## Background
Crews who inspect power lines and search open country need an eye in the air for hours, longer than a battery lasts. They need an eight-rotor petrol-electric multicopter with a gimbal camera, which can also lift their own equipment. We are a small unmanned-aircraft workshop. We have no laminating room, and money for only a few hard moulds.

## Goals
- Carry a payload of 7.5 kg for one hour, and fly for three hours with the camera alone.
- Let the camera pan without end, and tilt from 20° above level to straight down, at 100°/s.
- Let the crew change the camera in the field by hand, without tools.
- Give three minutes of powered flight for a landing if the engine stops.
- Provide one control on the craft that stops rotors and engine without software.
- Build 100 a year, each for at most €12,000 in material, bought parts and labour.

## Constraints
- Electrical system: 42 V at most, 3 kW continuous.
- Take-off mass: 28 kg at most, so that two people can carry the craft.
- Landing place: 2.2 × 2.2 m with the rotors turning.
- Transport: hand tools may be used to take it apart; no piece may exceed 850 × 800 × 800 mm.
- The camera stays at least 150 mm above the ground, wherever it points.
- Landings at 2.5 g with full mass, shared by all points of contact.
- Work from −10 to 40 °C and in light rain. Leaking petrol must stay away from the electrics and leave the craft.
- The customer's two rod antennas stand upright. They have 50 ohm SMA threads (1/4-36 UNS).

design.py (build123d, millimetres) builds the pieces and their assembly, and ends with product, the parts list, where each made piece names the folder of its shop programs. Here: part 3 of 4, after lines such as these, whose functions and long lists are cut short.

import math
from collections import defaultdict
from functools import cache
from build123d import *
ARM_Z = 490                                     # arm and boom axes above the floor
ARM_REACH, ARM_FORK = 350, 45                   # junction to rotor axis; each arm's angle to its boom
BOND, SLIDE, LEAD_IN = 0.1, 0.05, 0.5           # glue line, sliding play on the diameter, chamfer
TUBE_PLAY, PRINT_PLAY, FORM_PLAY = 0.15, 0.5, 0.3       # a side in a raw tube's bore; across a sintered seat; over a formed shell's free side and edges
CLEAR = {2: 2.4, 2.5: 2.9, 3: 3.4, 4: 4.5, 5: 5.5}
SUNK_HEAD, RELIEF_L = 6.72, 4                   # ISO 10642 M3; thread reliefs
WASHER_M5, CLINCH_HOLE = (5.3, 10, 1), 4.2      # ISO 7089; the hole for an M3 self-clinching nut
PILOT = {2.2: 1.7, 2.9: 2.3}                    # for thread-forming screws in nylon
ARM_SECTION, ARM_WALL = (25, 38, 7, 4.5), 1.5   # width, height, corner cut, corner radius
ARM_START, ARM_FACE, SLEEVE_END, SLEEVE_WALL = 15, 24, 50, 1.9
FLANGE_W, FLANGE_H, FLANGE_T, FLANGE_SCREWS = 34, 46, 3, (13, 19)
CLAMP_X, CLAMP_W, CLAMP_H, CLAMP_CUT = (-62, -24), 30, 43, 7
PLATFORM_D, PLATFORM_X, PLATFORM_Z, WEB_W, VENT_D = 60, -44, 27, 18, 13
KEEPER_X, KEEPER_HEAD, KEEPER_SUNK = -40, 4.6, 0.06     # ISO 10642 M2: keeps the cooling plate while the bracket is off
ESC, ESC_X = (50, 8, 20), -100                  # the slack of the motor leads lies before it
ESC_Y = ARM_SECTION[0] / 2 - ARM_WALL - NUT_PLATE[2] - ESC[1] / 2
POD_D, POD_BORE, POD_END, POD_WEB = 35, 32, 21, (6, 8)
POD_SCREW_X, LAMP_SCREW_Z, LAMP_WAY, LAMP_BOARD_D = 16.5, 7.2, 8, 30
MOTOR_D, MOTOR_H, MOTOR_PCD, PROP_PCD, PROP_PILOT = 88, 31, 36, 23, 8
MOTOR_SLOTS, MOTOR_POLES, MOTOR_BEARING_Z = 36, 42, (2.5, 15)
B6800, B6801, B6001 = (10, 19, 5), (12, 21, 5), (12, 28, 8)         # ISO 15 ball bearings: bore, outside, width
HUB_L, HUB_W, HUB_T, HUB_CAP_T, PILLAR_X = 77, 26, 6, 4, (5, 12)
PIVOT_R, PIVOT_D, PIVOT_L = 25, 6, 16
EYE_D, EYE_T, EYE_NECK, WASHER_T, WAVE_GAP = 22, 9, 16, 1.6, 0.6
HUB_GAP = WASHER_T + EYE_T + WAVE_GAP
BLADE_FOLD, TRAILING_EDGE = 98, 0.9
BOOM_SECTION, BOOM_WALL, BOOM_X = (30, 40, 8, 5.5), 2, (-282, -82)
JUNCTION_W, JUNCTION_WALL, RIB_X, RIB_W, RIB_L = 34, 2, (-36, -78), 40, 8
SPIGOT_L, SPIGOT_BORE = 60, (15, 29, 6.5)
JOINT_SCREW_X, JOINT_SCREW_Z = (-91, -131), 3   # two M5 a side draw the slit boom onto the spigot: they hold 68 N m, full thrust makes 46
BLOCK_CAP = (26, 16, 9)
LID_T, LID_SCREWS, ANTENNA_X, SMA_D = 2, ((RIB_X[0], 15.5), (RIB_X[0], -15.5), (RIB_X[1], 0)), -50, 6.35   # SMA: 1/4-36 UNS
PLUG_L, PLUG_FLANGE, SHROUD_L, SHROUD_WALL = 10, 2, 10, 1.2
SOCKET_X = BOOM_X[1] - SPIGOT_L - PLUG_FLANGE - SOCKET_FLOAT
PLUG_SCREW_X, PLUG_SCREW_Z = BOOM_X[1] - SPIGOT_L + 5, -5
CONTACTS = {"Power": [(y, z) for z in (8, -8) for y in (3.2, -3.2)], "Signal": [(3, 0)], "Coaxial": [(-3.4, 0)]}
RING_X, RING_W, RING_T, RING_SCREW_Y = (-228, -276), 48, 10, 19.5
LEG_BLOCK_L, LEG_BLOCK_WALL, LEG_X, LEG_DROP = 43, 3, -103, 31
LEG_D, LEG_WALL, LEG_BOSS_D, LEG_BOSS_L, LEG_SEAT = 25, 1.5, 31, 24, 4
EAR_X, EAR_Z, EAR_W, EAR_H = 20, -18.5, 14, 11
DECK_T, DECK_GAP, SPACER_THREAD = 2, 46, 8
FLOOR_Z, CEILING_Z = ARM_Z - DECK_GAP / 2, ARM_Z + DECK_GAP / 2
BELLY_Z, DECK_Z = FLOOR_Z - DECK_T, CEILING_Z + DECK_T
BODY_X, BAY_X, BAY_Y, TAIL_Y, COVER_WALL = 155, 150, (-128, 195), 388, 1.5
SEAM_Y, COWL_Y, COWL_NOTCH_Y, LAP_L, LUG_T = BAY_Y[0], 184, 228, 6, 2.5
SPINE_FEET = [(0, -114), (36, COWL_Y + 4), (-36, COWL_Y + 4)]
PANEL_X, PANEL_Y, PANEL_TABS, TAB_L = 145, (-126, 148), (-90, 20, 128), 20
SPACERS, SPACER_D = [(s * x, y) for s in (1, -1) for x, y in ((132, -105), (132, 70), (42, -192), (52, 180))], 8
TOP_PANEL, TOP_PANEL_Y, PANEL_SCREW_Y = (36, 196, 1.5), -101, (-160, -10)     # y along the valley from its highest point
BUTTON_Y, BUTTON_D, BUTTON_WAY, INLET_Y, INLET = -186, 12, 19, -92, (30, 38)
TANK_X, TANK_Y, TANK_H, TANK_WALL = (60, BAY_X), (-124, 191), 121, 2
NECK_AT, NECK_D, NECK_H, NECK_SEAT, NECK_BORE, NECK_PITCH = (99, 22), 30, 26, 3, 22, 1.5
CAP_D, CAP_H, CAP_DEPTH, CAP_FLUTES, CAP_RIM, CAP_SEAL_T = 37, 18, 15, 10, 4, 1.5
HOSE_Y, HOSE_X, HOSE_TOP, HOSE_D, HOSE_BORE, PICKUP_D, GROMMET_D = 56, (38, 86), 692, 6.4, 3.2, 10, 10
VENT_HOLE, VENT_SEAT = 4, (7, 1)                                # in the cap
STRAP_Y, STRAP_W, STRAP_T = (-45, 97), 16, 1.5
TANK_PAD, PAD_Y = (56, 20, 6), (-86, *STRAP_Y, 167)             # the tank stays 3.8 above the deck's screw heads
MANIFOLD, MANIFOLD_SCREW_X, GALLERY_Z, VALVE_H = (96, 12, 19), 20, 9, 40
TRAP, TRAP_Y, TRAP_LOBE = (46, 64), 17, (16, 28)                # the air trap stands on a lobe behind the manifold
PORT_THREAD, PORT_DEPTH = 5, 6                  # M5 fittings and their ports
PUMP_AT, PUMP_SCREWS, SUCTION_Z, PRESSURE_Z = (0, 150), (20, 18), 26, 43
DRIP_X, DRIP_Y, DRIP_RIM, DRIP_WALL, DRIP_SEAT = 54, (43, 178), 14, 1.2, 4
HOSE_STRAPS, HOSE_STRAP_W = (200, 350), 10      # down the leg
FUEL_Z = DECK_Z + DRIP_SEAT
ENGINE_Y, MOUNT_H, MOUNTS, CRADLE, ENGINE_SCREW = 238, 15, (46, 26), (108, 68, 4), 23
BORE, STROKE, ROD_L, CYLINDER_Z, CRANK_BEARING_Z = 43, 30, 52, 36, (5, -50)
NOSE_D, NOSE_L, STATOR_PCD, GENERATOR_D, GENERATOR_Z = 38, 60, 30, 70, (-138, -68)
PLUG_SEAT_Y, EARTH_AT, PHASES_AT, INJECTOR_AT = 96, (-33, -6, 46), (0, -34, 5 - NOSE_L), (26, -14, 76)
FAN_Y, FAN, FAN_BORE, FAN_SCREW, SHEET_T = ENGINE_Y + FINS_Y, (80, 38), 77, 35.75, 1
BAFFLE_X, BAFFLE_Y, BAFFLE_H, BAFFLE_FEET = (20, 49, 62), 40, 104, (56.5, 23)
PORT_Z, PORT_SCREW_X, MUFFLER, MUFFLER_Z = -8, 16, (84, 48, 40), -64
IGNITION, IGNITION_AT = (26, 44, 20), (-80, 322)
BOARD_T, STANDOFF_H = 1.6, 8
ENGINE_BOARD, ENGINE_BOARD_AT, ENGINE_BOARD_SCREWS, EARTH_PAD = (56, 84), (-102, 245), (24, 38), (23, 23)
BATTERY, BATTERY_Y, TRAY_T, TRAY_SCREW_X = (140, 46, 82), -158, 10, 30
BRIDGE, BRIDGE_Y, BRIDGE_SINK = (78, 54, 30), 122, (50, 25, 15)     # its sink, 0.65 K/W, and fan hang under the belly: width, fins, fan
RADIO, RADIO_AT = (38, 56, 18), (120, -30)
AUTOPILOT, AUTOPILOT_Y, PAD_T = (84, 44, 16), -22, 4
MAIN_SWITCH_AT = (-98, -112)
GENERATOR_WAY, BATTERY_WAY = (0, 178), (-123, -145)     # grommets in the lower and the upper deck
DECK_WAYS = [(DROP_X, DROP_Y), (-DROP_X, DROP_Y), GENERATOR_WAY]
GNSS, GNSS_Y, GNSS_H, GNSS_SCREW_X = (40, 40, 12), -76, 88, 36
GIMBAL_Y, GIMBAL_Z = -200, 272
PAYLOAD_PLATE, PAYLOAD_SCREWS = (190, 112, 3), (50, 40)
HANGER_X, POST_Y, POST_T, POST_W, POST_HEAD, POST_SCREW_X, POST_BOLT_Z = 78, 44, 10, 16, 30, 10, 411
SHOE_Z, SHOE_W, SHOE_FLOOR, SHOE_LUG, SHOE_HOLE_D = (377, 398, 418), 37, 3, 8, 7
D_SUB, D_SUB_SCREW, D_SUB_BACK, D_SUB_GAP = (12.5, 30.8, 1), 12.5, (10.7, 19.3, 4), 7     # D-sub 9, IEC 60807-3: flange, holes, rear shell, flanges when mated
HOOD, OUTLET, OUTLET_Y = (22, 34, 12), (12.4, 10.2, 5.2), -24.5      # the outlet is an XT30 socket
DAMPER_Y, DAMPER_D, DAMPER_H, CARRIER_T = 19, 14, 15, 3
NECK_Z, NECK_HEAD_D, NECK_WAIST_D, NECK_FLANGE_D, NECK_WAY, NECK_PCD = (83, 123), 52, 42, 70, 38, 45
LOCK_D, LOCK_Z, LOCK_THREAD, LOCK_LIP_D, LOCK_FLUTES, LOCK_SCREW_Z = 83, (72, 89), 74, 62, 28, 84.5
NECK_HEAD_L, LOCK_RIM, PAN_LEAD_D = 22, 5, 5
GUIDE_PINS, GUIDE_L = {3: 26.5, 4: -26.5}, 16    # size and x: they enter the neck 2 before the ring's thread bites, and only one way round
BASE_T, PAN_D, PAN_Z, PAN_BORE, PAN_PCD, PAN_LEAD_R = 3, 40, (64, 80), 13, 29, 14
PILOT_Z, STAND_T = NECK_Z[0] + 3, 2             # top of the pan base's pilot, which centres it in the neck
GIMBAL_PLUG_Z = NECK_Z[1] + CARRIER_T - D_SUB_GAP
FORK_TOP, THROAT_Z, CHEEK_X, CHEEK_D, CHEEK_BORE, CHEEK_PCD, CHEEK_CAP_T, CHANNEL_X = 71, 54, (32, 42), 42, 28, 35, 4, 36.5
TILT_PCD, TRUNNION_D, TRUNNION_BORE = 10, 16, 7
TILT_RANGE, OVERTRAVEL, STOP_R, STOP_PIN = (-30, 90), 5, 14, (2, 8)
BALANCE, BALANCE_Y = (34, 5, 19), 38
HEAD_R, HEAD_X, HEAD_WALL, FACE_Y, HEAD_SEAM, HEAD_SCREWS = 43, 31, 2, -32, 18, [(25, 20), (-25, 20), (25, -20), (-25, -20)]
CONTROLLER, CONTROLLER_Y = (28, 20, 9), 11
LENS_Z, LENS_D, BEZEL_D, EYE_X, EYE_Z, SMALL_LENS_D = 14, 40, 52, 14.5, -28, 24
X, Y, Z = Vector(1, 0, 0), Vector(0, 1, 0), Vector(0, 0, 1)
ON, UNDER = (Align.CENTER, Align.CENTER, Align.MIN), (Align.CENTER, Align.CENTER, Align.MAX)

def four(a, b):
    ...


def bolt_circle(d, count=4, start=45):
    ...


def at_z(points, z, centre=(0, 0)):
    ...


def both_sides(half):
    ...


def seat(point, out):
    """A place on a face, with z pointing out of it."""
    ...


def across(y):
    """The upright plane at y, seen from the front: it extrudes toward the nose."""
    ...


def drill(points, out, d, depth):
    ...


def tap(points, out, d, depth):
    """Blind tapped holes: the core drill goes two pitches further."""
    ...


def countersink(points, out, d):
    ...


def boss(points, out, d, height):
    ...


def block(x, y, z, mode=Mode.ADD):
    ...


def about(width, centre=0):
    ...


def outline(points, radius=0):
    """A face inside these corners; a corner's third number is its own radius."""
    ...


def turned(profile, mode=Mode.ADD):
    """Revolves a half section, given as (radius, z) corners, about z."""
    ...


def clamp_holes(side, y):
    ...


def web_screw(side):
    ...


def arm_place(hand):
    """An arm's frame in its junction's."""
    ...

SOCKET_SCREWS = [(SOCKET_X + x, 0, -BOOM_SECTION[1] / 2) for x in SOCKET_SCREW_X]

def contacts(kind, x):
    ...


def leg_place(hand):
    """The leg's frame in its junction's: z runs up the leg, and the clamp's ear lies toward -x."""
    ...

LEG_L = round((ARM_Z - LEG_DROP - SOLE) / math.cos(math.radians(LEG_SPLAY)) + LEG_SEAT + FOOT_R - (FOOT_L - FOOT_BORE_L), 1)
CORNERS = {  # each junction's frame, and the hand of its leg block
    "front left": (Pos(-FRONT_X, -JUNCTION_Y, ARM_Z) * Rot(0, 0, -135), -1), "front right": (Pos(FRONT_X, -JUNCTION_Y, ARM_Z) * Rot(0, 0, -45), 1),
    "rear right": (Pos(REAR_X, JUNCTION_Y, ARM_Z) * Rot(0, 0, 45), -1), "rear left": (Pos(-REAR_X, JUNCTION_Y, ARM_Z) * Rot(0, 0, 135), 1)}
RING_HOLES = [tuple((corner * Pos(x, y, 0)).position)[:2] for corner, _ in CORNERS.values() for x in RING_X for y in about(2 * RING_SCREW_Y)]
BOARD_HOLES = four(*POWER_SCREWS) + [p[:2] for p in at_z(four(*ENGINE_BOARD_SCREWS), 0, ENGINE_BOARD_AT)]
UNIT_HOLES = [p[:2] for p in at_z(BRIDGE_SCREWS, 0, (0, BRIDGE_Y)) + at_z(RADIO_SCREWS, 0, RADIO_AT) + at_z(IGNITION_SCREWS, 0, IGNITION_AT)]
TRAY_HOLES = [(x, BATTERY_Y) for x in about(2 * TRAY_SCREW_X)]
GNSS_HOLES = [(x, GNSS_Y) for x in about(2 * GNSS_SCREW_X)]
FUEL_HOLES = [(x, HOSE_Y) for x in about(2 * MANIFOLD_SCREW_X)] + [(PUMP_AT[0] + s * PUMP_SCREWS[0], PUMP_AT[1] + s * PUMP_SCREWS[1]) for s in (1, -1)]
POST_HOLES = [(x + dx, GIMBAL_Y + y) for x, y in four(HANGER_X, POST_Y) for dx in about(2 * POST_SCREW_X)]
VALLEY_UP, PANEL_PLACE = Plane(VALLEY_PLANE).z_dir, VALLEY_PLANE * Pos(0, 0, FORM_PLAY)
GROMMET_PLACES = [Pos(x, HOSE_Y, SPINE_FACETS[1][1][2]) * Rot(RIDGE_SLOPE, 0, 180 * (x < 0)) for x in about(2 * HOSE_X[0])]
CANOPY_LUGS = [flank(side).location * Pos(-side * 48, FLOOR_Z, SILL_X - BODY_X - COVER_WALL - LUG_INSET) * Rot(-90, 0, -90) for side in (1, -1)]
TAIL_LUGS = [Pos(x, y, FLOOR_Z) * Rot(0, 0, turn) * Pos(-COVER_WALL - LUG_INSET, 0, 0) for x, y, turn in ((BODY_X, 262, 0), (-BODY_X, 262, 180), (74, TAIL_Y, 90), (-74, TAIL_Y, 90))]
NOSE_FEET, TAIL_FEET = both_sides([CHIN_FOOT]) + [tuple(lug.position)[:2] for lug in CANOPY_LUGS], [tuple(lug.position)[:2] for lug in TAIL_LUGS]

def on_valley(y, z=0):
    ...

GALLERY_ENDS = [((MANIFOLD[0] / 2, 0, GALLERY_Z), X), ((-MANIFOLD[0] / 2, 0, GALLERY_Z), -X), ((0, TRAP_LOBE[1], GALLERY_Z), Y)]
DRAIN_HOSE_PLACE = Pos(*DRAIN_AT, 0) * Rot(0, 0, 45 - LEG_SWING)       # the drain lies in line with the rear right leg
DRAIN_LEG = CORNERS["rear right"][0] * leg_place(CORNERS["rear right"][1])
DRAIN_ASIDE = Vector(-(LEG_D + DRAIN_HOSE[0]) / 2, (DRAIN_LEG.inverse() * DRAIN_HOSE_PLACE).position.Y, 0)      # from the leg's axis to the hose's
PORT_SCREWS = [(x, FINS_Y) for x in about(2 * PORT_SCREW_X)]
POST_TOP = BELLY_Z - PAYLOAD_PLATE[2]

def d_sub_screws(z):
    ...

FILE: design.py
# ================================================================ gimbal
def make_gimbal_neck():
    (low, high), bore = NECK_Z, NECK_WAY / 2
    with BuildPart() as neck:
        turned([(bore, low), (NECK_FLANGE_D / 2, low), (NECK_FLANGE_D / 2, low + BASE_T), (NECK_WAIST_D / 2, low + BASE_T), (NECK_WAIST_D / 2, high - NECK_HEAD_L),
                (NECK_HEAD_D / 2, high - NECK_HEAD_L), (NECK_HEAD_D / 2, high - LEAD_IN), (NECK_HEAD_D / 2 - LEAD_IN, high), (bore, high)])
        tap(at_z(bolt_circle(NECK_PCD), high), Z, 3, 6.5)
        countersink([(0, 0, low)], -Z, NECK_WAY + 2 * LEAD_IN)
        for d, x in GUIDE_PINS.items():
            drill([(x, 0, low)], -Z, d + 0.2, BASE_T)
    return neck.part


def make_lock_ring():
    """Hangs on the neck's flange and draws the pan base up against it."""
    (low, high), r, thread, lip = LOCK_Z, LOCK_D / 2, LOCK_THREAD / 2, NECK_Z[0] + BASE_T
    with BuildPart() as ring:
        turned([(thread, low), (r, low), (r, high - 2), (r - 2, high), (LOCK_LIP_D / 2, high), (LOCK_LIP_D / 2, lip), (thread + 0.3, lip), (thread + 0.3, lip - RELIEF_L), (thread, lip - RELIEF_L)])
        drill(at_z(bolt_circle(LOCK_D + 3, LOCK_FLUTES, 180 / LOCK_FLUTES), low), -Z, 5, high - low - LOCK_RIM)
        drill([(-r, 0, LOCK_SCREW_Z)], -X, 3, 6)
    return ring.part


def make_lock_screw():
    """Its tip bears on the neck's flange."""
    with BuildPart() as screw:
        turned([(0, 0), (1.5, 0), (1.5, 7.5), (3.2, 7.5), (3.2, 11.5, 1.5), (0, 11.5)])
    return screw.part


def make_pan_base():
    r, top, pilot = LOCK_THREAD / 2, NECK_Z[0], NECK_WAY / 2 - SLIDE
    with BuildPart() as base:
        turned([(PAN_BORE / 2, PILOT_Z), (pilot - LEAD_IN, PILOT_Z), (pilot, PILOT_Z - LEAD_IN), (pilot, top), (r, top),
                (r, LOCK_Z[0]), (r - BASE_T, LOCK_Z[0]), (r - BASE_T, top - BASE_T), (PAN_BORE / 2, top - BASE_T)])
        drill(at_z(bolt_circle(PAN_PCD), PILOT_Z), Z, CLEAR[2.5], PILOT_Z - PAN_Z[1])
        drill([(PAN_LEAD_R, 0, PILOT_Z)], Z, PAN_LEAD_D, PILOT_Z - PAN_Z[1])
        countersink([(PAN_LEAD_R, 0, PILOT_Z)], Z, PAN_LEAD_D + 2 * LEAD_IN)
        for d, x in GUIDE_PINS.items():
            drill([(x, 0, top)], Z, d + SLIDE, BASE_T)
    return base.part


def make_plug_stand():
    # Carries the gimbal's plug up the neck, so that the lock ring mates it; the pan motor's screws hold it
    top, r = GIMBAL_PLUG_Z - D_SUB[2], NECK_WAY / 2 - 1
    with BuildPart() as stand:
        boss([(0, 0, PILOT_Z)], Z, 2 * r, STAND_T)
        block(about(9), about(D_SUB[1] + 2), (PILOT_Z, top))
        block(about(9), about(D_SUB_BACK[1] + 1), (PILOT_Z, top), Mode.SUBTRACT)
        drill([(0, 0, PILOT_Z)], -Z, 21, STAND_T + 1)
        block((0, r), about(PAN_LEAD_D + 2), (PILOT_Z, PILOT_Z + STAND_T), Mode.SUBTRACT)
        drill(at_z(bolt_circle(PAN_PCD), PILOT_Z), -Z, CLEAR[2.5], STAND_T)
        drill(d_sub_screws(top), Z, PILOT[2.2], 8)
    return stand.part


def make_pan_stator():
    low, high = PAN_Z
    with BuildPart() as stator:
        turned([(PAN_BORE / 2, high), (PAN_D / 2, high), (PAN_D / 2, low + 7), (9, low + 7), (9, low + 11), (10.5, low + 11), (10.5, low + 13), (PAN_BORE / 2, low + 13)])
        drill(at_z(bolt_circle(PAN_PCD), high), Z, 2.5, 6)
    return stator.part


def make_pan_rotor():
    low = PAN_Z[0]
    with BuildPart() as rotor:
        turned([(PAN_BORE / 2, low), (PAN_D / 2, low), (PAN_D / 2, low + 6.5), (8.95, low + 6.5), (8.95, low + 11.05), (10.4, low + 11.05), (10.4, low + 12.95), (PAN_BORE / 2, low + 12.95)])
        drill(at_z(bolt_circle(PAN_PCD), low), -Z, 2.5, 6)
    return rotor.part


def make_slip_ring_body():
    top = PILOT_Z
    with BuildPart() as body:
        turned([(0, top + 4), (6.4, top + 4), (6.4, top + 2), (10, top + 2), (10, top), (6.2, top), (6.2, top - 15), (3.05, top - 15), (3.05, top - 2), (0, top - 2)])
    return body.part


def make_slip_ring_rotor():
    """Its collar is bonded into the motor's hollow shaft."""
    top = PILOT_Z
    with BuildPart() as rotor:
        turned([(0, top - 2.05), (3, top - 2.05), (3, top - 15.3), (PAN_BORE / 2 - SLIDE, top - 15.3), (PAN_BORE / 2 - SLIDE, top - 18), (0, top - 18)])
    return rotor.part


def make_gimbal_fork():
    r, (inner, outer), floor = LOCK_D / 2, CHEEK_X, THROAT_Z + 2
    with BuildPart() as fork:
        Cylinder(r, 2 * FORK_TOP)
        with BuildSketch(Plane.YZ):
            add(outline(both_sides([(CHEEK_D / 2, 0), (27, HEAD_R + 2, 4), (r, HEAD_R + 2), (r, FORK_TOP)])))
            Circle(CHEEK_D / 2 + 1)
        extrude(amount=r, both=True, mode=Mode.INTERSECT)
        block(about(2 * inner), about(2 * r), (-r, HEAD_R + 2), Mode.SUBTRACT)
        with BuildSketch(across(10)):       # the arch under which the lens tilts up
            with BuildLine():
                ThreePointArc((-inner + 1, HEAD_R + 2), (0, THROAT_Z), (inner - 1, HEAD_R + 2))
                Line((-inner + 1, HEAD_R + 2), (inner - 1, HEAD_R + 2))
            make_face()
        extrude(amount=2 * r, mode=Mode.SUBTRACT)
        with BuildPart(mode=Mode.SUBTRACT):     # shallow panel over the arch
            extrude(across(-20) * outline([(-33, 50), (0, 58, 60), (33, 50), (33, 61), (-33, 61)], 2), r)
            Cylinder(r - 0.6, 2 * FORK_TOP, mode=Mode.SUBTRACT)
        drill([(0, 0, FORK_TOP)], Z, 2 * r - 4, FORK_TOP - floor)
        boss(at_z(bolt_circle(PAN_PCD), floor), Z, 9, PAN_Z[0] - floor)
        drill(at_z(bolt_circle(PAN_PCD), PAN_Z[0]), Z, CLEAR[2.5], 30)
        drill(at_z(bolt_circle(PAN_PCD), PAN_Z[0] - 4), Z, 5.2, 30)
        for side in (1, -1):
            boss([(side * inner, 0, 0)], side * X, CHEEK_D, outer - inner)
            with Locations(seat((side * inner, 0, -7), side * X)):      # the cheek's chin
                Cone(CHEEK_D / 2 + 0.5, CHEEK_D / 2 - 8, 6, align=ON)
            block(about(5, side * CHANNEL_X), about(8), (11.5, floor + 1), Mode.SUBTRACT)
            drill([(side * outer, y, z) for y, z in bolt_circle(CHEEK_PCD, 3, -90)], side * X, PILOT[2.2], 7)
        drill([(outer, 0, 0)], X, CHEEK_BORE + PRINT_PLAY, outer - inner - 3.5)       # tilt stator
        drill([(outer, 0, 0)], X, CHEEK_BORE - 1.5, outer - inner)
        drill([(-outer, 0, 0)], -X, CHEEK_BORE, outer - inner - 1 - B6800[2])
        drill([(-outer, 0, 0)], -X, B6800[1] + BOND, outer - inner - 1)
        drill([(-outer, 0, 0)], -X, TRUNNION_D + 1, outer - inner)
        block((-outer, -CHANNEL_X), about(8), (11.5, 17), Mode.SUBTRACT)
        with BuildSketch(Plane.YZ.offset(-inner)):      # the ends of this groove stop the tilt
            with BuildLine(mode=Mode.PRIVATE):
                swing = CenterArc((0, 0), STOP_R, TILT_RANGE[0] - OVERTRAVEL - 90, TILT_RANGE[1] - TILT_RANGE[0] + 2 * OVERTRAVEL)
            SlotArc(swing, STOP_PIN[0] + 0.8)
        extrude(amount=-2.8, mode=Mode.SUBTRACT)
    return fork.part


def make_cheek_cap():
    r, t = CHEEK_D / 2, CHEEK_CAP_T
    with BuildPart() as cap:
        turned([(0, t), (r - 3, t), (r, 1), (r, 0), (CHEEK_BORE / 2, 0), (CHEEK_BORE / 2, t - 1), (0, t - 1)])
        drill(at_z(bolt_circle(CHEEK_PCD, 3, -90), t), Z, CLEAR[2], t)
        drill(at_z(bolt_circle(CHEEK_PCD, 3, -90), t), Z, 4.5, t - 1.5)
    return cap.part


def make_tilt_stator():
    """z runs outward from the head's side."""
    with BuildPart() as stator:
        turned([(0, 10.5), (CHEEK_BORE / 2, 10.5), (CHEEK_BORE / 2, 4.5), (3, 4.5), (3, 7), (4.5, 7), (4.5, 9), (0, 9)])
    return stator.part


def make_tilt_rotor():
    with BuildPart() as rotor:
        turned([(0, 0), (12.5, 0), (12.5, 4.2), (2.95, 4.2), (2.95, 7.05), (4.4, 7.05), (4.4, 8.95), (0, 8.95)])
        drill(at_z(bolt_circle(TILT_PCD, 3, -90), 0), -Z, 2, 3.8)
    return rotor.part


def make_trunnion():
    """z runs outward from the head's side."""
    bore, journal, r = TRUNNION_BORE / 2, (B6800[0] - SLIDE) / 2, TRUNNION_D / 2
    with BuildPart() as trunnion:
        turned([(bore, -4), (r, -4), (r, 0), (journal + 1, 0), (journal + 1, 2), (journal, 2), (journal, 7 - 0.3), (journal - 0.3, 7), (bore, 7)])
    return trunnion.part


@cache
def head_body(inset):
    with BuildPart() as head:
        boss([(inset - HEAD_X, 0, 0)], X, 2 * (HEAD_R - inset), 2 * (HEAD_X - inset))
        fillet(head.edges().filter_by(GeomType.CIRCLE), 9 - inset)
        split(bisect_by=across(FACE_Y + 5 + inset), keep=Keep.BOTTOM)
        with BuildSketch(Plane.XZ):
            with Locations((0, LENS_Z)):
                Circle(BEZEL_D / 2 + 2 - inset)
            with Locations((0, EYE_Z)):
                SlotCenterToCenter(2 * EYE_X, SMALL_LENS_D + 4 - 2 * inset)
            with Locations((0, (LENS_Z + EYE_Z) / 2)):
                Rectangle(BEZEL_D + 2 - 2 * inset, LENS_Z - EYE_Z)
        extrude(amount=-FACE_Y - 3 * inset)
    return head.part


def make_camera_head():
    eyes = [(x, FACE_Y - 1, EYE_Z) for x in about(2 * EYE_X)]
    lens = [(0, FACE_Y - 2, LENS_Z)]
    with BuildPart() as head:
        add(head_body(0))
        add(head_body(HEAD_WALL), mode=Mode.SUBTRACT)
        split(bisect_by=across(HEAD_SEAM))
        boss(lens, Y, BEZEL_D, 2)
        chamfer(head.edges().group_by(Axis.Y)[0], 1.2)
        boss(eyes, Y, SMALL_LENS_D + 3, 1)
        drill(lens, -Y, LENS_D + 5, 0.8)
        drill(lens, -Y, LENS_D + PRINT_PLAY, 8)
        drill(eyes, -Y, SMALL_LENS_D + PRINT_PLAY, 3.5)
        drill(eyes, -Y, SMALL_LENS_D - 2.5, 7)
        drill([(0, FACE_Y, EYE_Z + 8)], -Y, 2.5, 2)
        boss([(-HEAD_X, 0, 0)], X, TRUNNION_D + 5, 4)
        boss([(-HEAD_X, 0, -STOP_R)], X, 6, 5)
        drill([(-HEAD_X, 0, 0)], -X, TRUNNION_D + BOND, 4)
        drill([(-HEAD_X, 0, -STOP_R)], -X, STOP_PIN[0] + BOND, 5)
        drill([(HEAD_X, y, z) for y, z in bolt_circle(TILT_PCD, 3, -90)], X, CLEAR[2], HEAD_WALL)
        for x, z in HEAD_SCREWS:
            block((x - math.copysign(3, x), math.copysign(HEAD_X - 1, x)), (HEAD_SEAM - 8, HEAD_SEAM), about(6, z))
        drill([(x, HEAD_SEAM, z) for x, z in HEAD_SCREWS], Y, PILOT[2.2], 7)
    return head.part


def make_camera_back():
    wells = [(x, HEAD_SEAM, z) for x, z in HEAD_SCREWS]
    with BuildPart() as back:
        add(head_body(0))
        with BuildPart(mode=Mode.SUBTRACT):
            add(head_body(HEAD_WALL))
            drill(wells, -Y, 8.4, HEAD_R)
            block(about(BALANCE[0]), (BALANCE_Y, HEAD_R), about(BALANCE[2]), Mode.SUBTRACT)       # seat for the balance weight
        split(bisect_by=across(HEAD_SEAM), keep=Keep.BOTTOM)
        drill(wells, -Y, CLEAR[2], HEAD_R)
        drill([(x, y + 1.5, z) for x, y, z in wells], -Y, 5, HEAD_R)
    return back.part


def make_balance_weight():
    with BuildPart() as weight:
        Box(*BALANCE, align=(Align.CENTER, Align.MAX, Align.CENTER))
    return weight.part


def lens_barrel(d, length):
    """A barrel along +z from its rim at z = 0, with stepped baffles and a domed front element set back inside."""
    r = d / 2
    turned([(0, 1.5), (0.25 * r, 1.8), (0.5 * r, 3), (0.62 * r, 3), (0.62 * r, 2), (0.75 * r, 2), (0.75 * r, 1), (0.88 * r, 1), (0.88 * r, 0), (r, 0), (r, length), (0, length)])


def make_zoom_block():
    with BuildPart() as zoom:
        lens_barrel(LENS_D, 7)
        block(about(32), about(32), (7, 54))
    return zoom.part


def make_sensor_core(length):
    with BuildPart() as core:
        lens_barrel(SMALL_LENS_D, 3.5)
        boss([(0, 0, 3.5)], Z, SMALL_LENS_D - 3, length - 3.5)
    return core.part


# ================================================================ standard parts
def hex_socket(z, af, depth):
    with BuildSketch(Plane.XY.offset(z)) as socket:
        RegularPolygon(af / 2, 6, major_radius=False)
    extrude(socket.sketch, -depth, mode=Mode.SUBTRACT)


def make_screw(standard, d, length):
    r = d / 2
    tip = [(0, -length), (0.77 * r, -length), (r, 0.12 * d - length)]
    with BuildPart() as screw:
        if standard == "ISO4762":
            head = {2: 3.8, 2.5: 4.5, 3: 5.5, 4: 7, 5: 8.5}[d] / 2
            turned([*tip, (r, 0), (head, 0), (head, 0.9 * d), (0.9 * head, d), (0, d)])
            hex_socket(d, 0.8 * d, 0.55 * d)
        elif standard == "ISO7380":
            turned([*tip, (r, 0), (0.95 * d, 0), (0.95 * d, 0.1 * d), (0.62 * d, 0.55 * d, 0.4 * d), (0, 0.55 * d)])
            hex_socket(0.55 * d, 0.63 * d, 0.33 * d)
        elif standard == "ISO10642":
            turned([*tip, (r, -0.62 * d), (1.12 * d, 0), (0, 0)])
            hex_socket(0, 0.65 * d, 0.44 * d)
        elif standard == "ISO4026":
            turned([*tip, (r, 0), (0, 0)])
            hex_socket(0, 0.5 * d, 0.4 * d)
        else:
            turned([(0, -length), (0.2, -length), (r, 0.8 * d - length), (r, 0), (0.95 * d, 0), (0.95 * d, 0.8 * d, 0.4 * d), (0, 0.8 * d)])
            hex_socket(0.8 * d, 0.6 * d, 0.4 * d)
    return screw.part


def make_nut(d, af, height):
    with BuildPart() as nut:
        with BuildSketch():
            RegularPolygon(af / 2, 6, major_radius=False)
            Circle(d / 2, mode=Mode.SUBTRACT)
        extrude(amount=height)
    return nut.part


def make_clinch_nut():
    with BuildPart() as nut:
        turned([(1.5, -0.9), (CLINCH_HOLE / 2, -0.9), (CLINCH_HOLE / 2, 0), (3.15, 0), (3.15, 1.5), (1.5, 1.5)])
    return nut.part


def make_dowel(d, length):
    with BuildPart() as dowel:
        Cylinder(d / 2, length, align=ON)
        chamfer(dowel.edges().filter_by(GeomType.CIRCLE), d / 10)
    return dowel.part


# ================================================================ where each copy goes, and in which order
PLACES, BODIES = defaultdict(list), defaultdict(list, frame=[])
JOINS, JOINTS, DRIVES = [], [], []      # "glue" is adhesive tape under controllers, autopilot, receiver, pads, block caps, balance weight and tie mounts
SCREW_NAMES = {"ISO4762": "Cap screw", "ISO7380": "Button screw", "ISO10642": "Sunk screw", "ISO4026": "Plug screw", "TAPPING": "Tapping screw"}
FASTENERS = {}      # machine screws, but for the covers' and the arm joints', are set with thread locker, and the manifold's fittings with fuel-proof sealant; neither is listed as a join
ROTORS = {  # junction, side of the fork, upright (1) or hanging (-1), heading of the blades, lamp
    "front left": ("front left", 1, -1, -9, False), "left front": ("front left", -1, 1, 114, True),
    "front right": ("front right", -1, 1, 7, False), "right front": ("front right", 1, -1, 71, True),
    "right rear": ("rear right", -1, 1, 118, False), "rear right": ("rear right", 1, -1, 156, False),
    "rear left": ("rear left", -1, 1, 17, False), "left rear": ("rear left", 1, -1, 73, False)}
GIMBAL = Pos(0, GIMBAL_Y, GIMBAL_Z)
ENGINE = Pos(0, ENGINE_Y, FLOOR_Z + MOUNT_H + CRADLE[2])
BOARD_Z = FLOOR_Z + STANDOFF_H
TIES = {**{name: corner * Pos(BOOM_X[0] - 8, 0, FLOOR_Z - ARM_Z) for name, (corner, _) in CORNERS.items()},
        "antenna lead": Pos(14, 80, FLOOR_Z), "battery lead": Pos(-122, -80, FLOOR_Z) * Rot(0, 0, 90), "engine supply": Pos(-52, 140, FLOOR_Z) * Rot(0, 0, 90),
        "pump lead": Pos(-19, DRIP_Y[1] + 7, DECK_Z + DRIP_RIM) * Rot(0, 0, -90), "valve leads": Pos(-38, 122, DECK_Z + DRIP_WALL) * Rot(0, 0, -90),
        "stop lead": Pos(49, -52, DECK_Z) * Rot(0, 0, -90),
        **{name: GIMBAL * Pos(x, y, NECK_Z[1] + CARRIER_T) for name, (x, y) in zip(("video", "control", "auxiliary", "supply"), four(33, 7))},
        **{name: Pos(side * 40, -128, BELLY_Z) * Rot(180, 0, 90) for name, side in (("payload supply", 1), ("auxiliary supply", -1))}}


def ties_at(*levels):
    return [place for place in TIES.values() if any(math.isclose(place.position.Z, z) for z in levels)]


def point(frame, *p):
    return [round(v, 3) for v in (frame * Pos(*p)).position]


def way(frame, v):
    return [round(c, 5) for c in (frame * Pos(v)).position - frame.position]


def join(a, b, how):
    JOINS.append([a, b, how])


def put(name, place, body="frame"):
    PLACES[name].append(place)
    BODIES[body].append(copy := f"{name}-{len(PLACES[name])}")
    return copy


def hinge(name, on, moves, frame, axis=Z, **more):
    JOINTS.append({"name": name, "type": "hinge", "on": on, "moves": moves, "at": point(frame, 0, 0, 0), "axis": way(frame, axis), **more})

class Bench:
    """The steps of one sub-assembly, given in its own frame."""

    def __init__(self, name, frame=Location(), body="frame"):
        self.name, self.frame, self.body, self.steps = name, frame, body, []

    def step(self, copies, side=Z, travel=40, **more):
        move = {"from": way(self.frame, side), "travel": travel} if self.steps and not {"in_place", "path"} & set(more) else {}
        self.steps.append({"put": list(copies), **move, **more})
        return copies

    def fit_all(self, name, places, side=Z, travel=40, body=None, **more):
        return self.step([put(name, self.frame * p, body or self.body) for p in places], side, travel, **more)

    def fit(self, name, place=Location(), side=Z, travel=40, body=None, **more):
        return self.fit_all(name, [place], side, travel, body, **more)[0]

    def unit(self, parts, side=Z, travel=40):
        """A bought unit: name, place and body of each of its parts."""
        return self.step([put(name, self.frame * place, body) for name, place, body in parts], side, travel)

    def screws(self, standard, d, length, points, out, body=None, **more):
        size = f"{'M' * (standard != 'TAPPING')}{d}x{length}"
        FASTENERS[name := f"{SCREW_NAMES[standard]} {size}"] = {"bought": f"{standard} {size}", "finish": "stainless steel"}
        return self.fit_all(name, [seat(p, out) for p in points], out, length + 2, body, **more)

    def mount(self, other, side, travel, **more):
        self.steps.append({"group": other.name, "steps": other.steps})
        self.step([f"@{other.name}"], side, travel, **more)


def rotor_frame(name):
    """On the arm's axis under the rotor, with z toward the motor."""
    corner, side, up, *_ = ROTORS[name]
    return CORNERS[corner][0] * arm_place(side) * Pos(ARM_REACH, 0, 0) * Rot(90 - 90 * up, 0, 0)


def rotor_turn(name):
    """Turns bell and propeller from the arm's heading to their own."""
    (up, heading), (x, y, _) = ROTORS[name][2:4], way(rotor_frame(name), X)
    return Rot(0, 0, up * (heading - math.degrees(math.atan2(y, x))))


def build_propeller(bench, name):
    up = ROTORS[name][2]
    rotor, top = f"{name} rotor", HUB_T + HUB_GAP + HUB_CAP_T
    hub = Pos(0, 0, PLATFORM_Z + MOTOR_H) * rotor_turn(name)
    pivots = [hub * Rot(0, 0, turn) * Pos(PIVOT_R, 0, HUB_T) for turn in (0, 180)]
    bench.fit("Propeller hub", hub, body=rotor)
    bench.fit_all("Friction washer", pivots, body=rotor)
    blades = [bench.fit("Blade CW" if up > 0 else "Blade CCW", p * Pos(0, 0, WASHER_T + EYE_T / 2) * Rot(90 - 90 * up, 0, 0), body=f"{name} blade {k}") for k, p in enumerate(pivots, 1)]
    springs = bench.fit_all("Wave spring", [p * Pos(0, 0, WASHER_T + EYE_T) for p in pivots], body=rotor)
    bench.fit("Hub cap", hub * Pos(0, 0, top - HUB_CAP_T), body=rotor)
    bench.screws("ISO10642", 3, 30, [point(hub, x, y, top) for x, y in bolt_circle(PROP_PCD)], Z, rotor)
    bench.fit_all("Pivot screw", [p * Pos(0, 0, top - HUB_T) for p in pivots], body=rotor)
    for k, (pivot, blade, spring) in enumerate(zip(pivots, blades, springs), 1):
        hinge(f"{name} fold {k}", rotor, f"{name} blade {k}", bench.frame * pivot, range=[-BLADE_FOLD, BLADE_FOLD], holds_by=[spring, blade])


def build_arm(name):
    bench, lamp = Bench(f"{name} arm", rotor_frame(name)), ROTORS[name][4]
    tube = bench.fit("Arm tube")
    join(bench.fit("Arm sleeve", Pos(-ARM_REACH, 0, 0), -X), tube, "glue")
    join(bench.fit("Nut plate", Rot(180, 0, 0), X), tube, "glue")
    cooled = Bench(f"{name} controller", bench.frame)
    plate = cooled.fit("Cooling plate")
    join(cooled.fit("Speed controller", Pos(ESC_X, ESC_Y, 0), -Y), plate, "glue")
    bench.mount(cooled, X, 90)
    bench.screws("ISO10642", 2, 5, [(KEEPER_X, ARM_SECTION[0] / 2 - KEEPER_SUNK, 0)], Y)
    bench.fit("Pod bracket" if lamp else "Motor bracket", side=X)
    for side in (1, -1):
        bench.screws("ISO7380", 3, 8, clamp_holes(side, CLAMP_W / 2), side * Y)
        if not lamp:
            bench.screws("ISO7380", 3, 5, web_screw(side), side * Y)
    motor = Pos(0, 0, PLATFORM_Z)
    _, stator, bell, *_ = bench.unit([("Motor base", motor, "frame"), ("Motor stator", motor, "frame"), ("Motor bell", motor * rotor_turn(name), f"{name} rotor"),
                                      *(("Motor bearing", motor * Pos(0, 0, z), "frame") for z in MOTOR_BEARING_Z)])
    bench.screws("ISO4762", 4, 12, at_z(bolt_circle(MOTOR_PCD), CLAMP_H / 2), -Z)
    hinge(name, "frame", f"{name} rotor", bench.frame * motor, -Z)
    DRIVES.append({"joint": name, "by": [stator, bell], "rated": 1.2, "peak": 2.2, "speed": 25200})
    if lamp:
        along = Plane.YZ.location
        bench.fit("Lamp pod", along, X, 60)
        bench.fit("Lamp board", along * Pos(0, 0, POD_WEB[1]), X)
        bench.screws("ISO4762", 2.5, 8, [(POD_WEB[1] + BOARD_T, 0, z) for z in about(2 * LAMP_SCREW_Z)], X)
        bench.fit("Lamp dome", along * Pos(0, 0, POD_END), X)
        for side in (1, -1):
            bench.screws("ISO4762", 2, 6, [(POD_SCREW_X, side * POD_D / 2, 0)], side * Y)
    build_propeller(bench, name)
    return bench


def build_connector(corner, insert, x, form, face):
    """An insert and its contacts; only the rear booms have the coaxial one."""
    bench = Bench(f"{corner} {insert.lower()}", CORNERS[corner][0] * Pos(x, 0, 0))
    body = bench.fit(insert)
    for kind in list(CONTACTS)[:2 + ("rear" in corner)]:
        for contact in bench.fit_all(f"{kind} {form}", [Pos(p) for p in contacts(kind, face)], X, 25):
            join(contact, body, "glue")
    return bench


def build_arm_pair(corner):
    """Two arms on their junction, which pull off the boom together for transport."""
    bench, top = Bench(f"{corner} arm pair", CORNERS[corner][0]), FLANGE_H / 2
    bench.fit("Junction")
    for name, (owner, side, *_) in ROTORS.items():
        if owner == corner:
            turn = arm_place(side)
            bench.mount(build_arm(name), way(turn, X), 40)
            for z in about(2 * FLANGE_SCREWS[1]):
                path = [way(bench.frame * turn, move) for move in (X * 12, Z * 3 * z)]
                bench.screws("ISO4762", 3, 8, [point(turn, ARM_FACE + FLANGE_T, y, z) for y in about(2 * FLANGE_SCREWS[0])], way(turn, X), path=path)
    bench.mount(build_connector(corner, "Arm plug", BOOM_X[1] - SPIGOT_L, "pin", -PLUG_FLANGE), -X, 40)
    for side in (1, -1):
        bench.screws("ISO4026", 4, 5, [(PLUG_SCREW_X, side * (SPIGOT_BORE[0] / 2 - TUBE_PLAY + 5), PLUG_SCREW_Z)], side * Y)
        bench.screws("ISO7380", 3, 6, [(RIB_X[0], side * RIB_W / 2, 0)], side * Y)
    if "rear" in corner:
        lid = Bench(f"{corner} lid", bench.frame)
        lid.fit("Antenna lid", Pos(0, 0, top))
        lid.fit("Antenna jack", Pos(ANTENNA_X, 0, top), -Z)
        lid.fit("Antenna nut", Pos(ANTENNA_X, 0, top + LID_T))
        bench.mount(lid, Z, 40)
    else:
        bench.fit("Junction lid", Pos(0, 0, top))
    bench.screws("ISO7380", 3, 6, at_z(LID_SCREWS, top + LID_T), Z)
    if "rear" in corner:
        bench.fit("Antenna", Pos(ANTENNA_X, 0, top + 5))
    return bench


def build_boom(corner):
    frame, hand = CORNERS[corner]
    bench = Bench(f"{corner} boom", frame)
    boom = bench.fit("Boom")
    for x in RING_X:
        join(bench.fit("Boom ring", Pos(x, 0, 0), -X, 70), boom, "glue")
    join(collar := bench.fit("Leg block A" if hand > 0 else "Leg block B", leg_place(hand), X, 60), boom, "glue")
    if "rear" in corner:
        join(bench.fit("Block cap", Pos(BOOM_X[1] - 1 - BLOCK_CAP[0] / 2, 0, BOOM_SECTION[1] / 2 + LEG_BLOCK_WALL)), collar, "glue")
    bench.mount(build_connector(corner, "Arm socket", SOCKET_X, "sleeve", 0), X, 125)
    bench.screws("TAPPING", 2.9, 9.5, SOCKET_SCREWS, -Z)
    return bench


def build_generator_set():
    bench, here = Bench("generator set", ENGINE), Location()
    pin, gudgeon = Pos(0, STROKE / 2, CYLINDER_Z), Pos(0, STROKE / 2 + ROD_L, CYLINDER_Z)
    bench.unit([*((name, here, "frame") for name in ("Crankcase", "Cylinder", "Throttle body")), ("Spark plug", seat((0, PLUG_SEAT_Y, CYLINDER_Z), Y), "frame"),
                *(("Crank bearing", Pos(0, 0, z), "frame") for z in CRANK_BEARING_Z), ("Crankshaft", here, "crank"), ("Connecting rod", pin, "rod"), ("Piston", gudgeon, "piston")])
    bench.fit("Engine cradle", Pos(0, 0, -CRADLE[2]), -Z, 120)
    bench.screws("ISO4762", 5, 12, at_z(four(ENGINE_SCREW, ENGINE_SCREW), -CRADLE[2]), -Z)
    stator = bench.fit("Generator stator", side=-Z, travel=70)
    bench.screws("ISO4762", 3, 12, at_z(bolt_circle(STATOR_PCD), -NOSE_L - 6), -Z)
    bench.fit_all("Engine mount", [Pos(p) for p in at_z(four(*MOUNTS), -CRADLE[2] - MOUNT_H)], -Z)
    bench.screws("ISO7380", 4, 8, at_z(four(*MOUNTS), 0), Z)
    bench.screws("ISO7380", 4, 6, [EARTH_AT], -X)
    rotor = bench.fit("Generator rotor", side=-Z, travel=70, body="crank")
    bench.fit("Rotor nut", seat((0, 0, GENERATOR_Z[0] + 12), -Z), -Z, body="crank")
    hinge("crank", "frame", "crank", ENGINE, -Z)
    hinge("big end", "crank", "rod", ENGINE * pin)
    JOINTS.append({"name": "stroke", "type": "slide", "on": "frame", "moves": "piston", "at": point(ENGINE * gudgeon, 0, 0, 0), "axis": [0, 1, 0], "range": [-STROKE, 0]})
    DRIVES.append({"joint": "crank", "by": [stator, rotor], "rated": 3.75, "peak": 5, "speed": 54000})       # the generator is also the starter
    return bench


def build_baffle(name, turn):
    bench = Bench(f"{name} baffle", Pos(0, FAN_Y, FLOOR_Z) * Rot(0, 0, turn))
    baffle = bench.fit("Fan baffle")
    for x, y, z, out in ((*BAFFLE_FEET, SHEET_T, Z), (FAN_SCREW, FAN_SCREW, BAFFLE_H - SHEET_T, -Z)):
        for nut in bench.fit_all("Clinch nut", [seat((x, side * y, z), out) for side in (1, -1)], out, 10):
            join(nut, baffle, "press")
    return bench


def build_gimbal():
    bench, here = Bench("gimbal", GIMBAL, "fork"), Location()
    right, left = (Plane(origin=(s * HEAD_X, 0, 0), x_dir=s * Y, z_dir=s * X).location for s in (1, -1))
    base = bench.fit("Pan base", body="frame")
    for d, x in GUIDE_PINS.items():
        join(bench.fit(f"Guide pin {d}", Pos(x, 0, NECK_Z[0] - BASE_T), body="frame"), base, "glue")
    pan = bench.unit([("Pan stator", here, "frame"), ("Pan rotor", here, "fork")], -Z)
    for part, host in zip(bench.unit([("Slip ring body", here, "frame"), ("Slip ring rotor", here, "fork")]), (base, pan[1])):
        join(part, host, "glue")
    bench.fit("Plug stand", body="frame")
    bench.screws("ISO4762", 2.5, 12, at_z(bolt_circle(PAN_PCD), PILOT_Z + STAND_T), Z, "frame")
    bench.fit("Gimbal plug", Pos(0, 0, GIMBAL_PLUG_Z) * Rot(180, 0, 0), body="frame")
    bench.screws("TAPPING", 2.2, 6.5, d_sub_screws(GIMBAL_PLUG_Z), Z, "frame")
    fork = bench.fit("Gimbal fork", side=-Z)
    bench.screws("ISO4762", 2.5, 8, at_z(bolt_circle(PAN_PCD), PAN_Z[0] - 4), -Z)
    head = bench.fit("Camera head", side=-Z, travel=80, body="camera")
    tilt = bench.unit([("Tilt stator", right, "fork"), ("Tilt rotor", right, "camera")], X)
    join(tilt[0], fork, "glue")
    bench.screws("ISO4762", 2, 5, [point(right, x, y, -HEAD_WALL) for x, y in bolt_circle(TILT_PCD, 3, -90)], -X, "camera")
    join(trunnion := bench.fit("Trunnion", left, -X, body="camera"), head, "glue")
    join(bench.fit("Dowel", seat((5.5 - HEAD_X, 0, -STOP_R), -X), X, 12, "camera"), head, "glue")
    outer, inner = bench.unit([("Tilt bearing outer", left * Pos(0, 0, 2), "fork"), ("Tilt bearing inner", left * Pos(0, 0, 2), "camera")], -X)
    join(outer, fork, "glue")
    join(inner, trunnion, "glue")       # both rings with retaining compound
    for name, x, y, z, side in (("Thermal core", -EYE_X, FACE_Y - 1, EYE_Z, -Y), ("Rangefinder", EYE_X, FACE_Y - 1, EYE_Z, -Y), ("Zoom block", 0, FACE_Y - 1, LENS_Z, Y)):
        join(bench.fit(name, Pos(x, y, z) * Rot(-90, 0, 0), side, 80, "camera"), head, "glue")
    join(bench.fit("Gimbal controller", Pos(0, CONTROLLER_Y, LENS_Z - 16) * Rot(180, 0, 0), Y, body="camera"), "Zoom block-1", "glue")
    back = Bench("camera back", GIMBAL, "camera")
    shell = back.fit("Camera back")
    join(back.fit("Balance weight", Pos(0, BALANCE_Y, 0), -Y), shell, "glue")
    bench.mount(back, Y, 40)
    bench.screws("TAPPING", 2.2, 6.5, [(x, HEAD_SEAM + 1.5, z) for x, z in HEAD_SCREWS], Y, "camera")
    for side, cheek in ((X, right), (-X, left)):
        cap = cheek * Pos(0, 0, CHEEK_X[1] - HEAD_X)
        bench.fit("Cheek cap", cap, side)
        bench.screws("TAPPING", 2.2, 6.5, [point(cap, x, y, 1.5) for x, y in bolt_circle(CHEEK_PCD, 3, -90)], side)
    hinge("pan", "frame", "fork", GIMBAL * Pos(0, 0, PAN_Z[0] + 8))
    hinge("tilt", "fork", "camera", GIMBAL, X, range=list(TILT_RANGE))
    DRIVES.extend([{"joint": "pan", "by": pan, "rated": 0.12, "peak": 0.25, "speed": 120}, {"joint": "tilt", "by": tilt, "rated": 0.05, "peak": 0.09, "speed": 120}])
    return bench


def build_payload_mount():
    bench = Bench("payload mount", Pos(0, GIMBAL_Y, 0))
    floor, carrier = SHOE_Z[0] + SHOE_FLOOR, GIMBAL_Z + NECK_Z[1]
    plate, top = bench.fit("Gimbal carrier", Pos(0, 0, carrier)), carrier + CARRIER_T
    for piece in [bench.fit("Auxiliary outlet", Pos(0, OUTLET_Y, top)), *bench.fit_all("Tie mount", [bench.frame.inverse() * place for place in ties_at(top)])]:
        join(piece, plate, "glue")
    bench.fit("Payload socket", Pos(0, 0, top))
    bench.fit("Socket hood", Pos(0, 0, top + D_SUB[2]))
    bench.screws("TAPPING", 2.2, 9.5, d_sub_screws(carrier), -Z)
    coupling = Bench("gimbal coupling", GIMBAL)
    coupling.fit("Gimbal neck")
    coupling.fit("Lock ring", travel=60)
    bench.mount(coupling, -Z, 40)
    bench.screws("ISO7380", 3, 8, at_z(bolt_circle(NECK_PCD), carrier + CARRIER_T), Z)
    bench.fit_all("Gimbal damper", [Pos(p) for p in at_z(four(HANGER_X, DAMPER_Y), floor)], -Z)
    bench.screws("ISO7380", 3, 6, at_z(four(HANGER_X, DAMPER_Y), carrier + CARRIER_T), Z)
    bench.fit_all("Hanger shoe", [Pos(x, 0, SHOE_Z[0]) for x in about(2 * HANGER_X)], -Z, 60)
    bench.screws("ISO7380", 3, 6, at_z(four(HANGER_X, DAMPER_Y), SHOE_Z[0]), -Z)
    return bench


def build_hangers():
    bench = Bench("hangers")
    bench.fit("Payload plate", Pos(0, GIMBAL_Y, POST_TOP))
    bench.fit_all("Hanger post", [Pos(x, GIMBAL_Y + y, POST_TOP) * Rot(0, 0, 180 * (y > 0)) for x, y in four(HANGER_X, POST_Y)], -Z)
    bench.screws("ISO10642", 3, 8, at_z(POST_HOLES, BELLY_Z), Z)
    return bench


def build_cover(name, fittings, seats, out):
    """A formed shell with its bonded fittings, given as name, places and side, and its nuts, given with what carries them."""
    bench = Bench(name.lower())
    cover = bench.fit(name)
    for fitting, places, side in fittings:
        for copy in bench.fit_all(fitting, places, side, 200):
            join(copy, cover, "glue")
    for nut, (_, host) in zip(bench.fit_all("Anchor nut", [seat(p, out) for p, _ in seats], out, 8), seats):
        join(nut, host, "glue")
    return bench


def build_airframe(bench):
    floor = bench.fit("Lower deck", Pos(0, 0, BELLY_Z))
    for mount in bench.fit_all("Tie mount", ties_at(FLOOR_Z)) + bench.fit_all("Tie mount", ties_at(BELLY_Z), -Z):
        join(mount, floor, "glue")
    for grommet in bench.fit_all("Deck grommet", [Pos(p) for p in at_z(DECK_WAYS, FLOOR_Z)]):
        join(grommet, floor, "snap")
    for corner in CORNERS:
        bench.mount(build_boom(corner), Z, 80)
    bench.fit_all("Deck spacer", [Pos(p) for p in at_z(SPACERS, FLOOR_Z)], travel=60)
    bench.screws("ISO7380", 4, 8, at_z(RING_HOLES + SPACERS, BELLY_Z), -Z)
    bench.mount(build_hangers(), -Z, 40)
    plate = at_z(four(*PAYLOAD_SCREWS), FLOOR_Z, (0, GIMBAL_Y))
    bench.screws("ISO4762", 4, 12, [(x, y, POST_TOP) for x, y, _ in plate], -Z)
    bench.fit_all("Lock nut", [Pos(p) for p in plate], travel=10)
    bench.mount(build_payload_mount(), -Z, 40)
    for side in (1, -1):
        bench.screws("ISO4762", 5, 16, [(x, GIMBAL_Y + side * (POST_Y + POST_T / 2), POST_BOLT_Z) for x in about(2 * HANGER_X)], side * Y)
    bench.mount(build_generator_set(), Z, 170)
    bench.screws("ISO7380", 4, 6, at_z(four(*MOUNTS), BELLY_Z, (0, ENGINE_Y)), -Z)
    for name, turn, side in (("right", 0, X), ("left", 180, -X)):
        bench.mount(build_baffle(name, turn), side, 60)
    bench.fit("Heat shield", Pos(0, FAN_Y, BELLY_Z - SHEET_T) * Rot(0, 0, -90), -Z)
    bench.screws("ISO7380", 3, 6, at_z(four(*BAFFLE_FEET), BELLY_Z - SHEET_T, (0, FAN_Y)), -Z)
    bench.fit("Muffler", ENGINE, -Z, 90)
    bench.screws("ISO4762", 5, 10, [point(ENGINE, *p) for p in at_z(PORT_SCREWS, PORT_Z - 4)], -Z, path=[[0, 0, -90]])
    bench.fit("Main switch", seat((*MAIN_SWITCH_AT, BELLY_Z), -Z), -Z)
    bench.fit("Button nut", Pos(*MAIN_SWITCH_AT, FLOOR_Z))
    bench.fit_all("Standoff", [Pos(p) for p in at_z(BOARD_HOLES, FLOOR_Z)])
    bench.screws("ISO7380", 3, 6, at_z(BOARD_HOLES, BELLY_Z), -Z)
    bench.fit("Power board", Pos(0, 0, BOARD_Z))
    bench.fit("Engine board", Pos(*ENGINE_BOARD_AT, BOARD_Z))
    bench.screws("ISO7380", 3, 5, at_z(BOARD_HOLES, BOARD_Z + BOARD_T), Z)
    for name, at in (("Generator bridge", (0, BRIDGE_Y)), ("Radio", RADIO_AT), ("Ignition module", IGNITION_AT)):
        bench.fit(name, Pos(*at, FLOOR_Z), travel=60)
    bench.screws("ISO7380", 3, 6, at_z(UNIT_HOLES, BELLY_Z), -Z)
    bench.fit("Cooling fan", Pos(0, FAN_Y, FLOOR_Z + BAFFLE_H))
    bench.screws("ISO7380", 3, 8, at_z(four(FAN_SCREW, FAN_SCREW), FLOOR_Z + BAFFLE_H + 4, (0, FAN_Y)), Z)
    bench.fit_all("Side panel", [Pos(x - DECK_T / 2, 0, ARM_Z) * Plane.YZ.location for x in about(2 * PANEL_X)])
    bench.mount(build_upper_deck(), Z, 100)
    bench.screws("ISO7380", 4, 8, at_z(RING_HOLES + SPACERS, DECK_Z), Z)


def build_craft():
    bench = Bench("craft")
    build_airframe(bench)
    bench.fit("Battery", Pos(0, BATTERY_Y, DECK_Z + TRAY_T))
    join(bench.fit("Battery strap", Pos(0, BATTERY_Y, DECK_Z), in_place="tied"), "Battery-1", "tie")      # this strap shuts by hook and loop, the tanks' by cam buckles
    for name, turn in (("Right tank", 0), ("Left tank", 180)):
        side = -1 if turn else 1
        for pad in bench.fit_all("Tank pad", [Pos(side * sum(TANK_X) / 2, y, DECK_Z) for y in PAD_Y]):
            join(pad, "Upper deck-1", "glue")
        tank, top = bench.fit(name, Pos(0, 0, DECK_Z), travel=150), DECK_Z + TANK_H
        for strap in bench.fit_all("Tank strap", [Pos(0, y, DECK_Z) * Rot(0, 0, turn) for y in STRAP_Y], in_place="tied"):
            join(strap, tank, "tie")
        clunk = bench.fit("Clunk line", Pos(side * HOSE_X[1], HOSE_Y, top), in_place="threaded")
        join(pickup := bench.fit("Fuel pickup", Pos(side * HOSE_X[1], HOSE_Y, top), travel=130), tank, "press")
        join(clunk, pickup, "press")
        join(bench.fit("Filler neck", Pos(side * NECK_AT[0], NECK_AT[1], top + NECK_SEAT)), tank, "weld")
        bench.fit("Cap seal", Pos(side * NECK_AT[0], NECK_AT[1], top + NECK_H))
        cap = Bench(f"{name.lower()} cap", Pos(side * NECK_AT[0], NECK_AT[1], top + NECK_H + 0.8 * CAP_SEAL_T - CAP_DEPTH))
        shell = cap.fit("Tank cap")
        join(cap.fit("Vent valve", Pos(0, 0, CAP_H - VENT_SEAT[1]), travel=12), shell, "snap")
        bench.mount(cap, Z, 40)
    for k, turn in enumerate((0, 180), 1):
        line = Bench(f"fuel line {k}", Pos(0, HOSE_Y, 0) * Rot(0, 0, turn))
        hose = line.fit("Fuel hose")
        for clip in line.fit_all("Hose clip", [Pos(x, 0, z + 0.5) for x, z in zip(HOSE_X, (FUEL_Z + MANIFOLD[2] + VALVE_H, DECK_Z + TANK_H + 5))], -Z, 10):
            join(clip, hose, "clamp")
        bench.mount(line, Z, 100)
        join(hose, f"Fuel pickup-{k}", "press")
        join(hose, f"Fuel valve-{k}", "press")
    here = [Location()]
    spine = build_cover("Spine", [(name, here, -Z) for name in ("Gutter", "Spine post", "Spine bridge")], [(on_valley(y, -COVER_WALL), "Spine-1") for y in PANEL_SCREW_Y], -VALLEY_UP)
    for grommet in spine.fit_all("Grommet", GROMMET_PLACES, travel=12):
        join(grommet, "Spine-1", "snap")
    bench.mount(spine, Z, 220)
    bench.screws("ISO7380", 3, 8, at_z(SPINE_FEET, DECK_Z + LUG_T), Z)
    panel = Bench("top panel", PANEL_PLACE)
    panel.fit("Top panel")
    panel.fit("Arming button", Pos(0, BUTTON_Y, TOP_PANEL[2]))
    panel.fit("Button nut", Pos(0, BUTTON_Y, -2.5), -Z)
    bench.mount(panel, VALLEY_UP, 40)
    bench.screws("ISO7380", 3, 8, [on_valley(y, FORM_PLAY + TOP_PANEL[2]) for y in PANEL_SCREW_Y], VALLEY_UP)
    for name, fittings, feet, hosts in (
            ("Tail cover", [("Fan inlet", here, -Z), ("Tail lug", TAIL_LUGS, -Z)], TAIL_FEET, [f"Tail lug-{k}" for k in range(1, 5)]),
            ("Canopy", [("Chin strip", here, Y), ("Canopy lug", CANOPY_LUGS, -Z), ("Bulkhead", [across(SEAM_Y + BOND + SHEET_T).location, across(SEAM_Y + BOND).location * Rot(0, 180, 0)], Y)],
             NOSE_FEET, ["Chin strip-1", "Chin strip-1", "Canopy lug-1", "Canopy lug-2"])):
        bench.mount(build_cover(name, fittings, list(zip(at_z(feet, FLOOR_Z + LUG_T), hosts)), Z), Z, 220)
        bench.screws("ISO7380", 3, 8, at_z(feet, BELLY_Z), -Z)
    for corner, (frame, hand) in CORNERS.items():
        socket = frame * leg_place(hand)
        leg = bench.fit("Leg", socket * Pos(0, 0, LEG_SEAT), way(socket, -Z))
        join(leg, f"Leg block {'A' if hand > 0 else 'B'}-{1 + ('rear' in corner)}", "clamp")
        bench.screws("ISO4762", 4, 14, [point(socket, -EAR_X, EAR_W / 2, EAR_Z)], way(socket, Y))
        join(bench.fit("Foot", socket * Pos(0, 0, LEG_SEAT - LEG_L), way(socket, -Z)), leg, "press")
    drain = bench.fit("Drain hose", DRAIN_HOSE_PLACE, -Z)
    join(drain, "Drip tray-1", "press")
    turn = math.degrees(math.atan2(DRAIN_ASIDE.Y, DRAIN_ASIDE.X))
    for strap in bench.fit_all("Hose strap", [DRAIN_LEG * Pos(0, 0, -down) * Rot(0, 0, turn) for down in HOSE_STRAPS], in_place="tied"):
        join(strap, "Leg-3", "tie")     # the rear right one
    bench.mount(build_gimbal(), -Z, 60)
    bench.fit("Lock screw", GIMBAL * seat((-NECK_FLANGE_D / 2, 0, LOCK_SCREW_Z), -X), -X, 15)
    for corner, (frame, _) in CORNERS.items():
        bench.mount(build_arm_pair(corner), way(frame, X), 90)
        for side in (1, -1):
            out, on_boom = way(frame, side * Y), lambda x, over: point(frame, x, side * (BOOM_SECTION[0] / 2 + over), JOINT_SCREW_Z)
            bench.fit("Washer", seat(on_boom(JOINT_SCREW_X[1], 0), out), out, 8)
            bench.screws("ISO7380", 5, 10, [on_boom(JOINT_SCREW_X[0], LEG_BLOCK_WALL)], out)
            bench.screws("ISO7380", 5, 8, [on_boom(JOINT_SCREW_X[1], WASHER_M5[2])], out)
    return bench.steps


def build_manifold():
    bench, h = Bench("manifold", Pos(0, HOSE_Y, FUEL_Z)), MANIFOLD[2]
    bench.fit("Fuel manifold")
    for at, out in GALLERY_ENDS:
        bench.screws("ISO4026", 5, PORT_THREAD, [at], out)
    bench.fit_all("Fuel valve", [Pos(side * HOSE_X[0], 0, h) for side in (1, -1)])
    bench.fit("Air trap", Pos(0, TRAP_Y, h))
    return bench


def build_upper_deck():
    bench = Bench("upper deck")
    plate = bench.fit("Upper deck", Pos(0, 0, CEILING_Z))
    for piece in bench.fit_all("Tie mount", ties_at(DECK_Z)) + bench.fit_all("Anchor nut", [seat(p, -Z) for p in at_z(SPINE_FEET, CEILING_Z)], -Z, 8):
        join(piece, plate, "glue")
    join(bench.fit("Deck grommet", Pos(*BATTERY_WAY, DECK_Z)), plate, "snap")
    bench.fit("Battery tray", Pos(0, BATTERY_Y, DECK_Z))
    stand = bench.fit("Receiver stand", Pos(0, GNSS_Y, DECK_Z))
    bench.screws("TAPPING", 2.9, 9.5, at_z(TRAY_HOLES + GNSS_HOLES, CEILING_Z), -Z)
    join(bench.fit("Satellite receiver", Pos(0, GNSS_Y, DECK_Z + GNSS_H)), stand, "glue")
    join(pad := bench.fit("Autopilot pad", Pos(0, AUTOPILOT_Y, DECK_Z)), plate, "glue")
    join(bench.fit("Autopilot", Pos(0, AUTOPILOT_Y, DECK_Z + PAD_T)), pad, "glue")
    tray = bench.fit("Drip tray", Pos(0, 0, DECK_Z), travel=110)
    for mount in bench.fit_all("Tie mount", ties_at(DECK_Z + DRIP_WALL, DECK_Z + DRIP_RIM)):
        join(mount, tray, "glue")
    bench.mount(build_manifold(), Z, 60)
    bench.fit("Fuel pump", Pos(*PUMP_AT, FUEL_Z))
    bench.screws("ISO7380", 3, 10, at_z(FUEL_HOLES, CEILING_Z), -Z)
    return bench


# ================================================================ wiring
PINS = {  # the nets of each kind of plug, from pin 1 on
    "bus": ["GND", "+42V"], "battery": ["GND", "BATTERY"], "payload": ["GND", "+12V_GIMBAL"], "auxiliary": ["GND", "AUXILIARY"],
    "CAN": [None, "CAN_H", "CAN_L", "GND"], "radio": ["RADIO", "TX", "RX", None, "GND"],
    "throttles": [*(f"PULSE{k}" for k in range(1, 9)), "GND", "GND"], "avionics": ["+5V", "+5V", "CURRENT", "VOLTAGE", "STOPPED", "GND", "GND"],
    "links": ["CAN_H", "CAN_L", "TX", "RX", "GND"], "receiver": ["+5V", "GNSS_TX", "GNSS_RX", "SCL", "SDA", "GND"],
    "stop": ["STOPPED", "GND", "RUN_FEED", "RUN_LINK"], "main switch": ["RUN_LINK", "RUN"],
    "engine": ["+12V_ENGINE", "GND", "+42V_FAN", "GND"], "fan": ["+42V_FAN", "FAN"], "head": ["HEAD_T", "GND"],
    "fuel": ["+12V_ENGINE", "VALVE_LEFT", "+12V_ENGINE", "VALVE_RIGHT", "+12V_ENGINE", "PUMP", None],
    "throttle": ["+12V_ENGINE", "INJECTOR", "+12V_ENGINE", "THROTTLE", "AIR_T", "GND"], "ignition": ["+12V_ENGINE", "GND", "SPARK", "TACH"]}
ROTOR_AMPS, PHASE_AMPS, GENERATOR_AMPS, RESERVE_AMPS = 11, 15, 72, 75     # at rated torque; at full output; hovering on the battery alone
PHASES, COAX = ["PHASE_U", "PHASE_V", "PHASE_W"], {"kind": "coax RG178", "d": 1.8}
SUPPLIES, RETURNS = ("+", "BATTERY", "AUXILIARY", "LAMP", "RADIO"), ("GND", "PHASE", "PUMP", "FAN", "INJECTOR", "VALVE")
SIGNAL_COLOURS = {"CAN_H": "yellow", "CAN_L": "green", "TX": "blue", "GNSS_TX": "blue", "SCL": "yellow", "SDA": "green", "VOLTAGE": "blue", "AIR_T": "blue", "SPARK": "yellow", "STOPPED": "yellow", "RUN_LINK": "blue", "VIDEO_N": "blue", "DATA_N": "blue"}
HEAVY, THICK, MEDIUM, THIN, FINE = "10 mm2 silicone", "AWG16 silicone", "AWG22 silicone", "AWG26 PTFE", "AWG30 silicone"


def boom_pins(k):
    return [f"THROTTLE{2 * k + 1}", "GND", f"THROTTLE{2 * k + 2}", "GND", "LAMP", "GND"]


def copy_at(name, at):
    return f"{name}-{1 + min(range(len(PLACES[name])), key=lambda k: (PLACES[name][k].position - Vector(at)).length)}"


def end(piece, by, at, out, row, frame=Location(), **more):
    return {"on": copy_at(piece, point(frame, *at)), "by": by, "at": point(frame, *at), "out": way(frame, out), "row": way(frame, row), **more}


def on_board(board, ref, **more):
    return {"board": f"{board} board-1", "ref": ref, "keyed": "by length and label", **more}
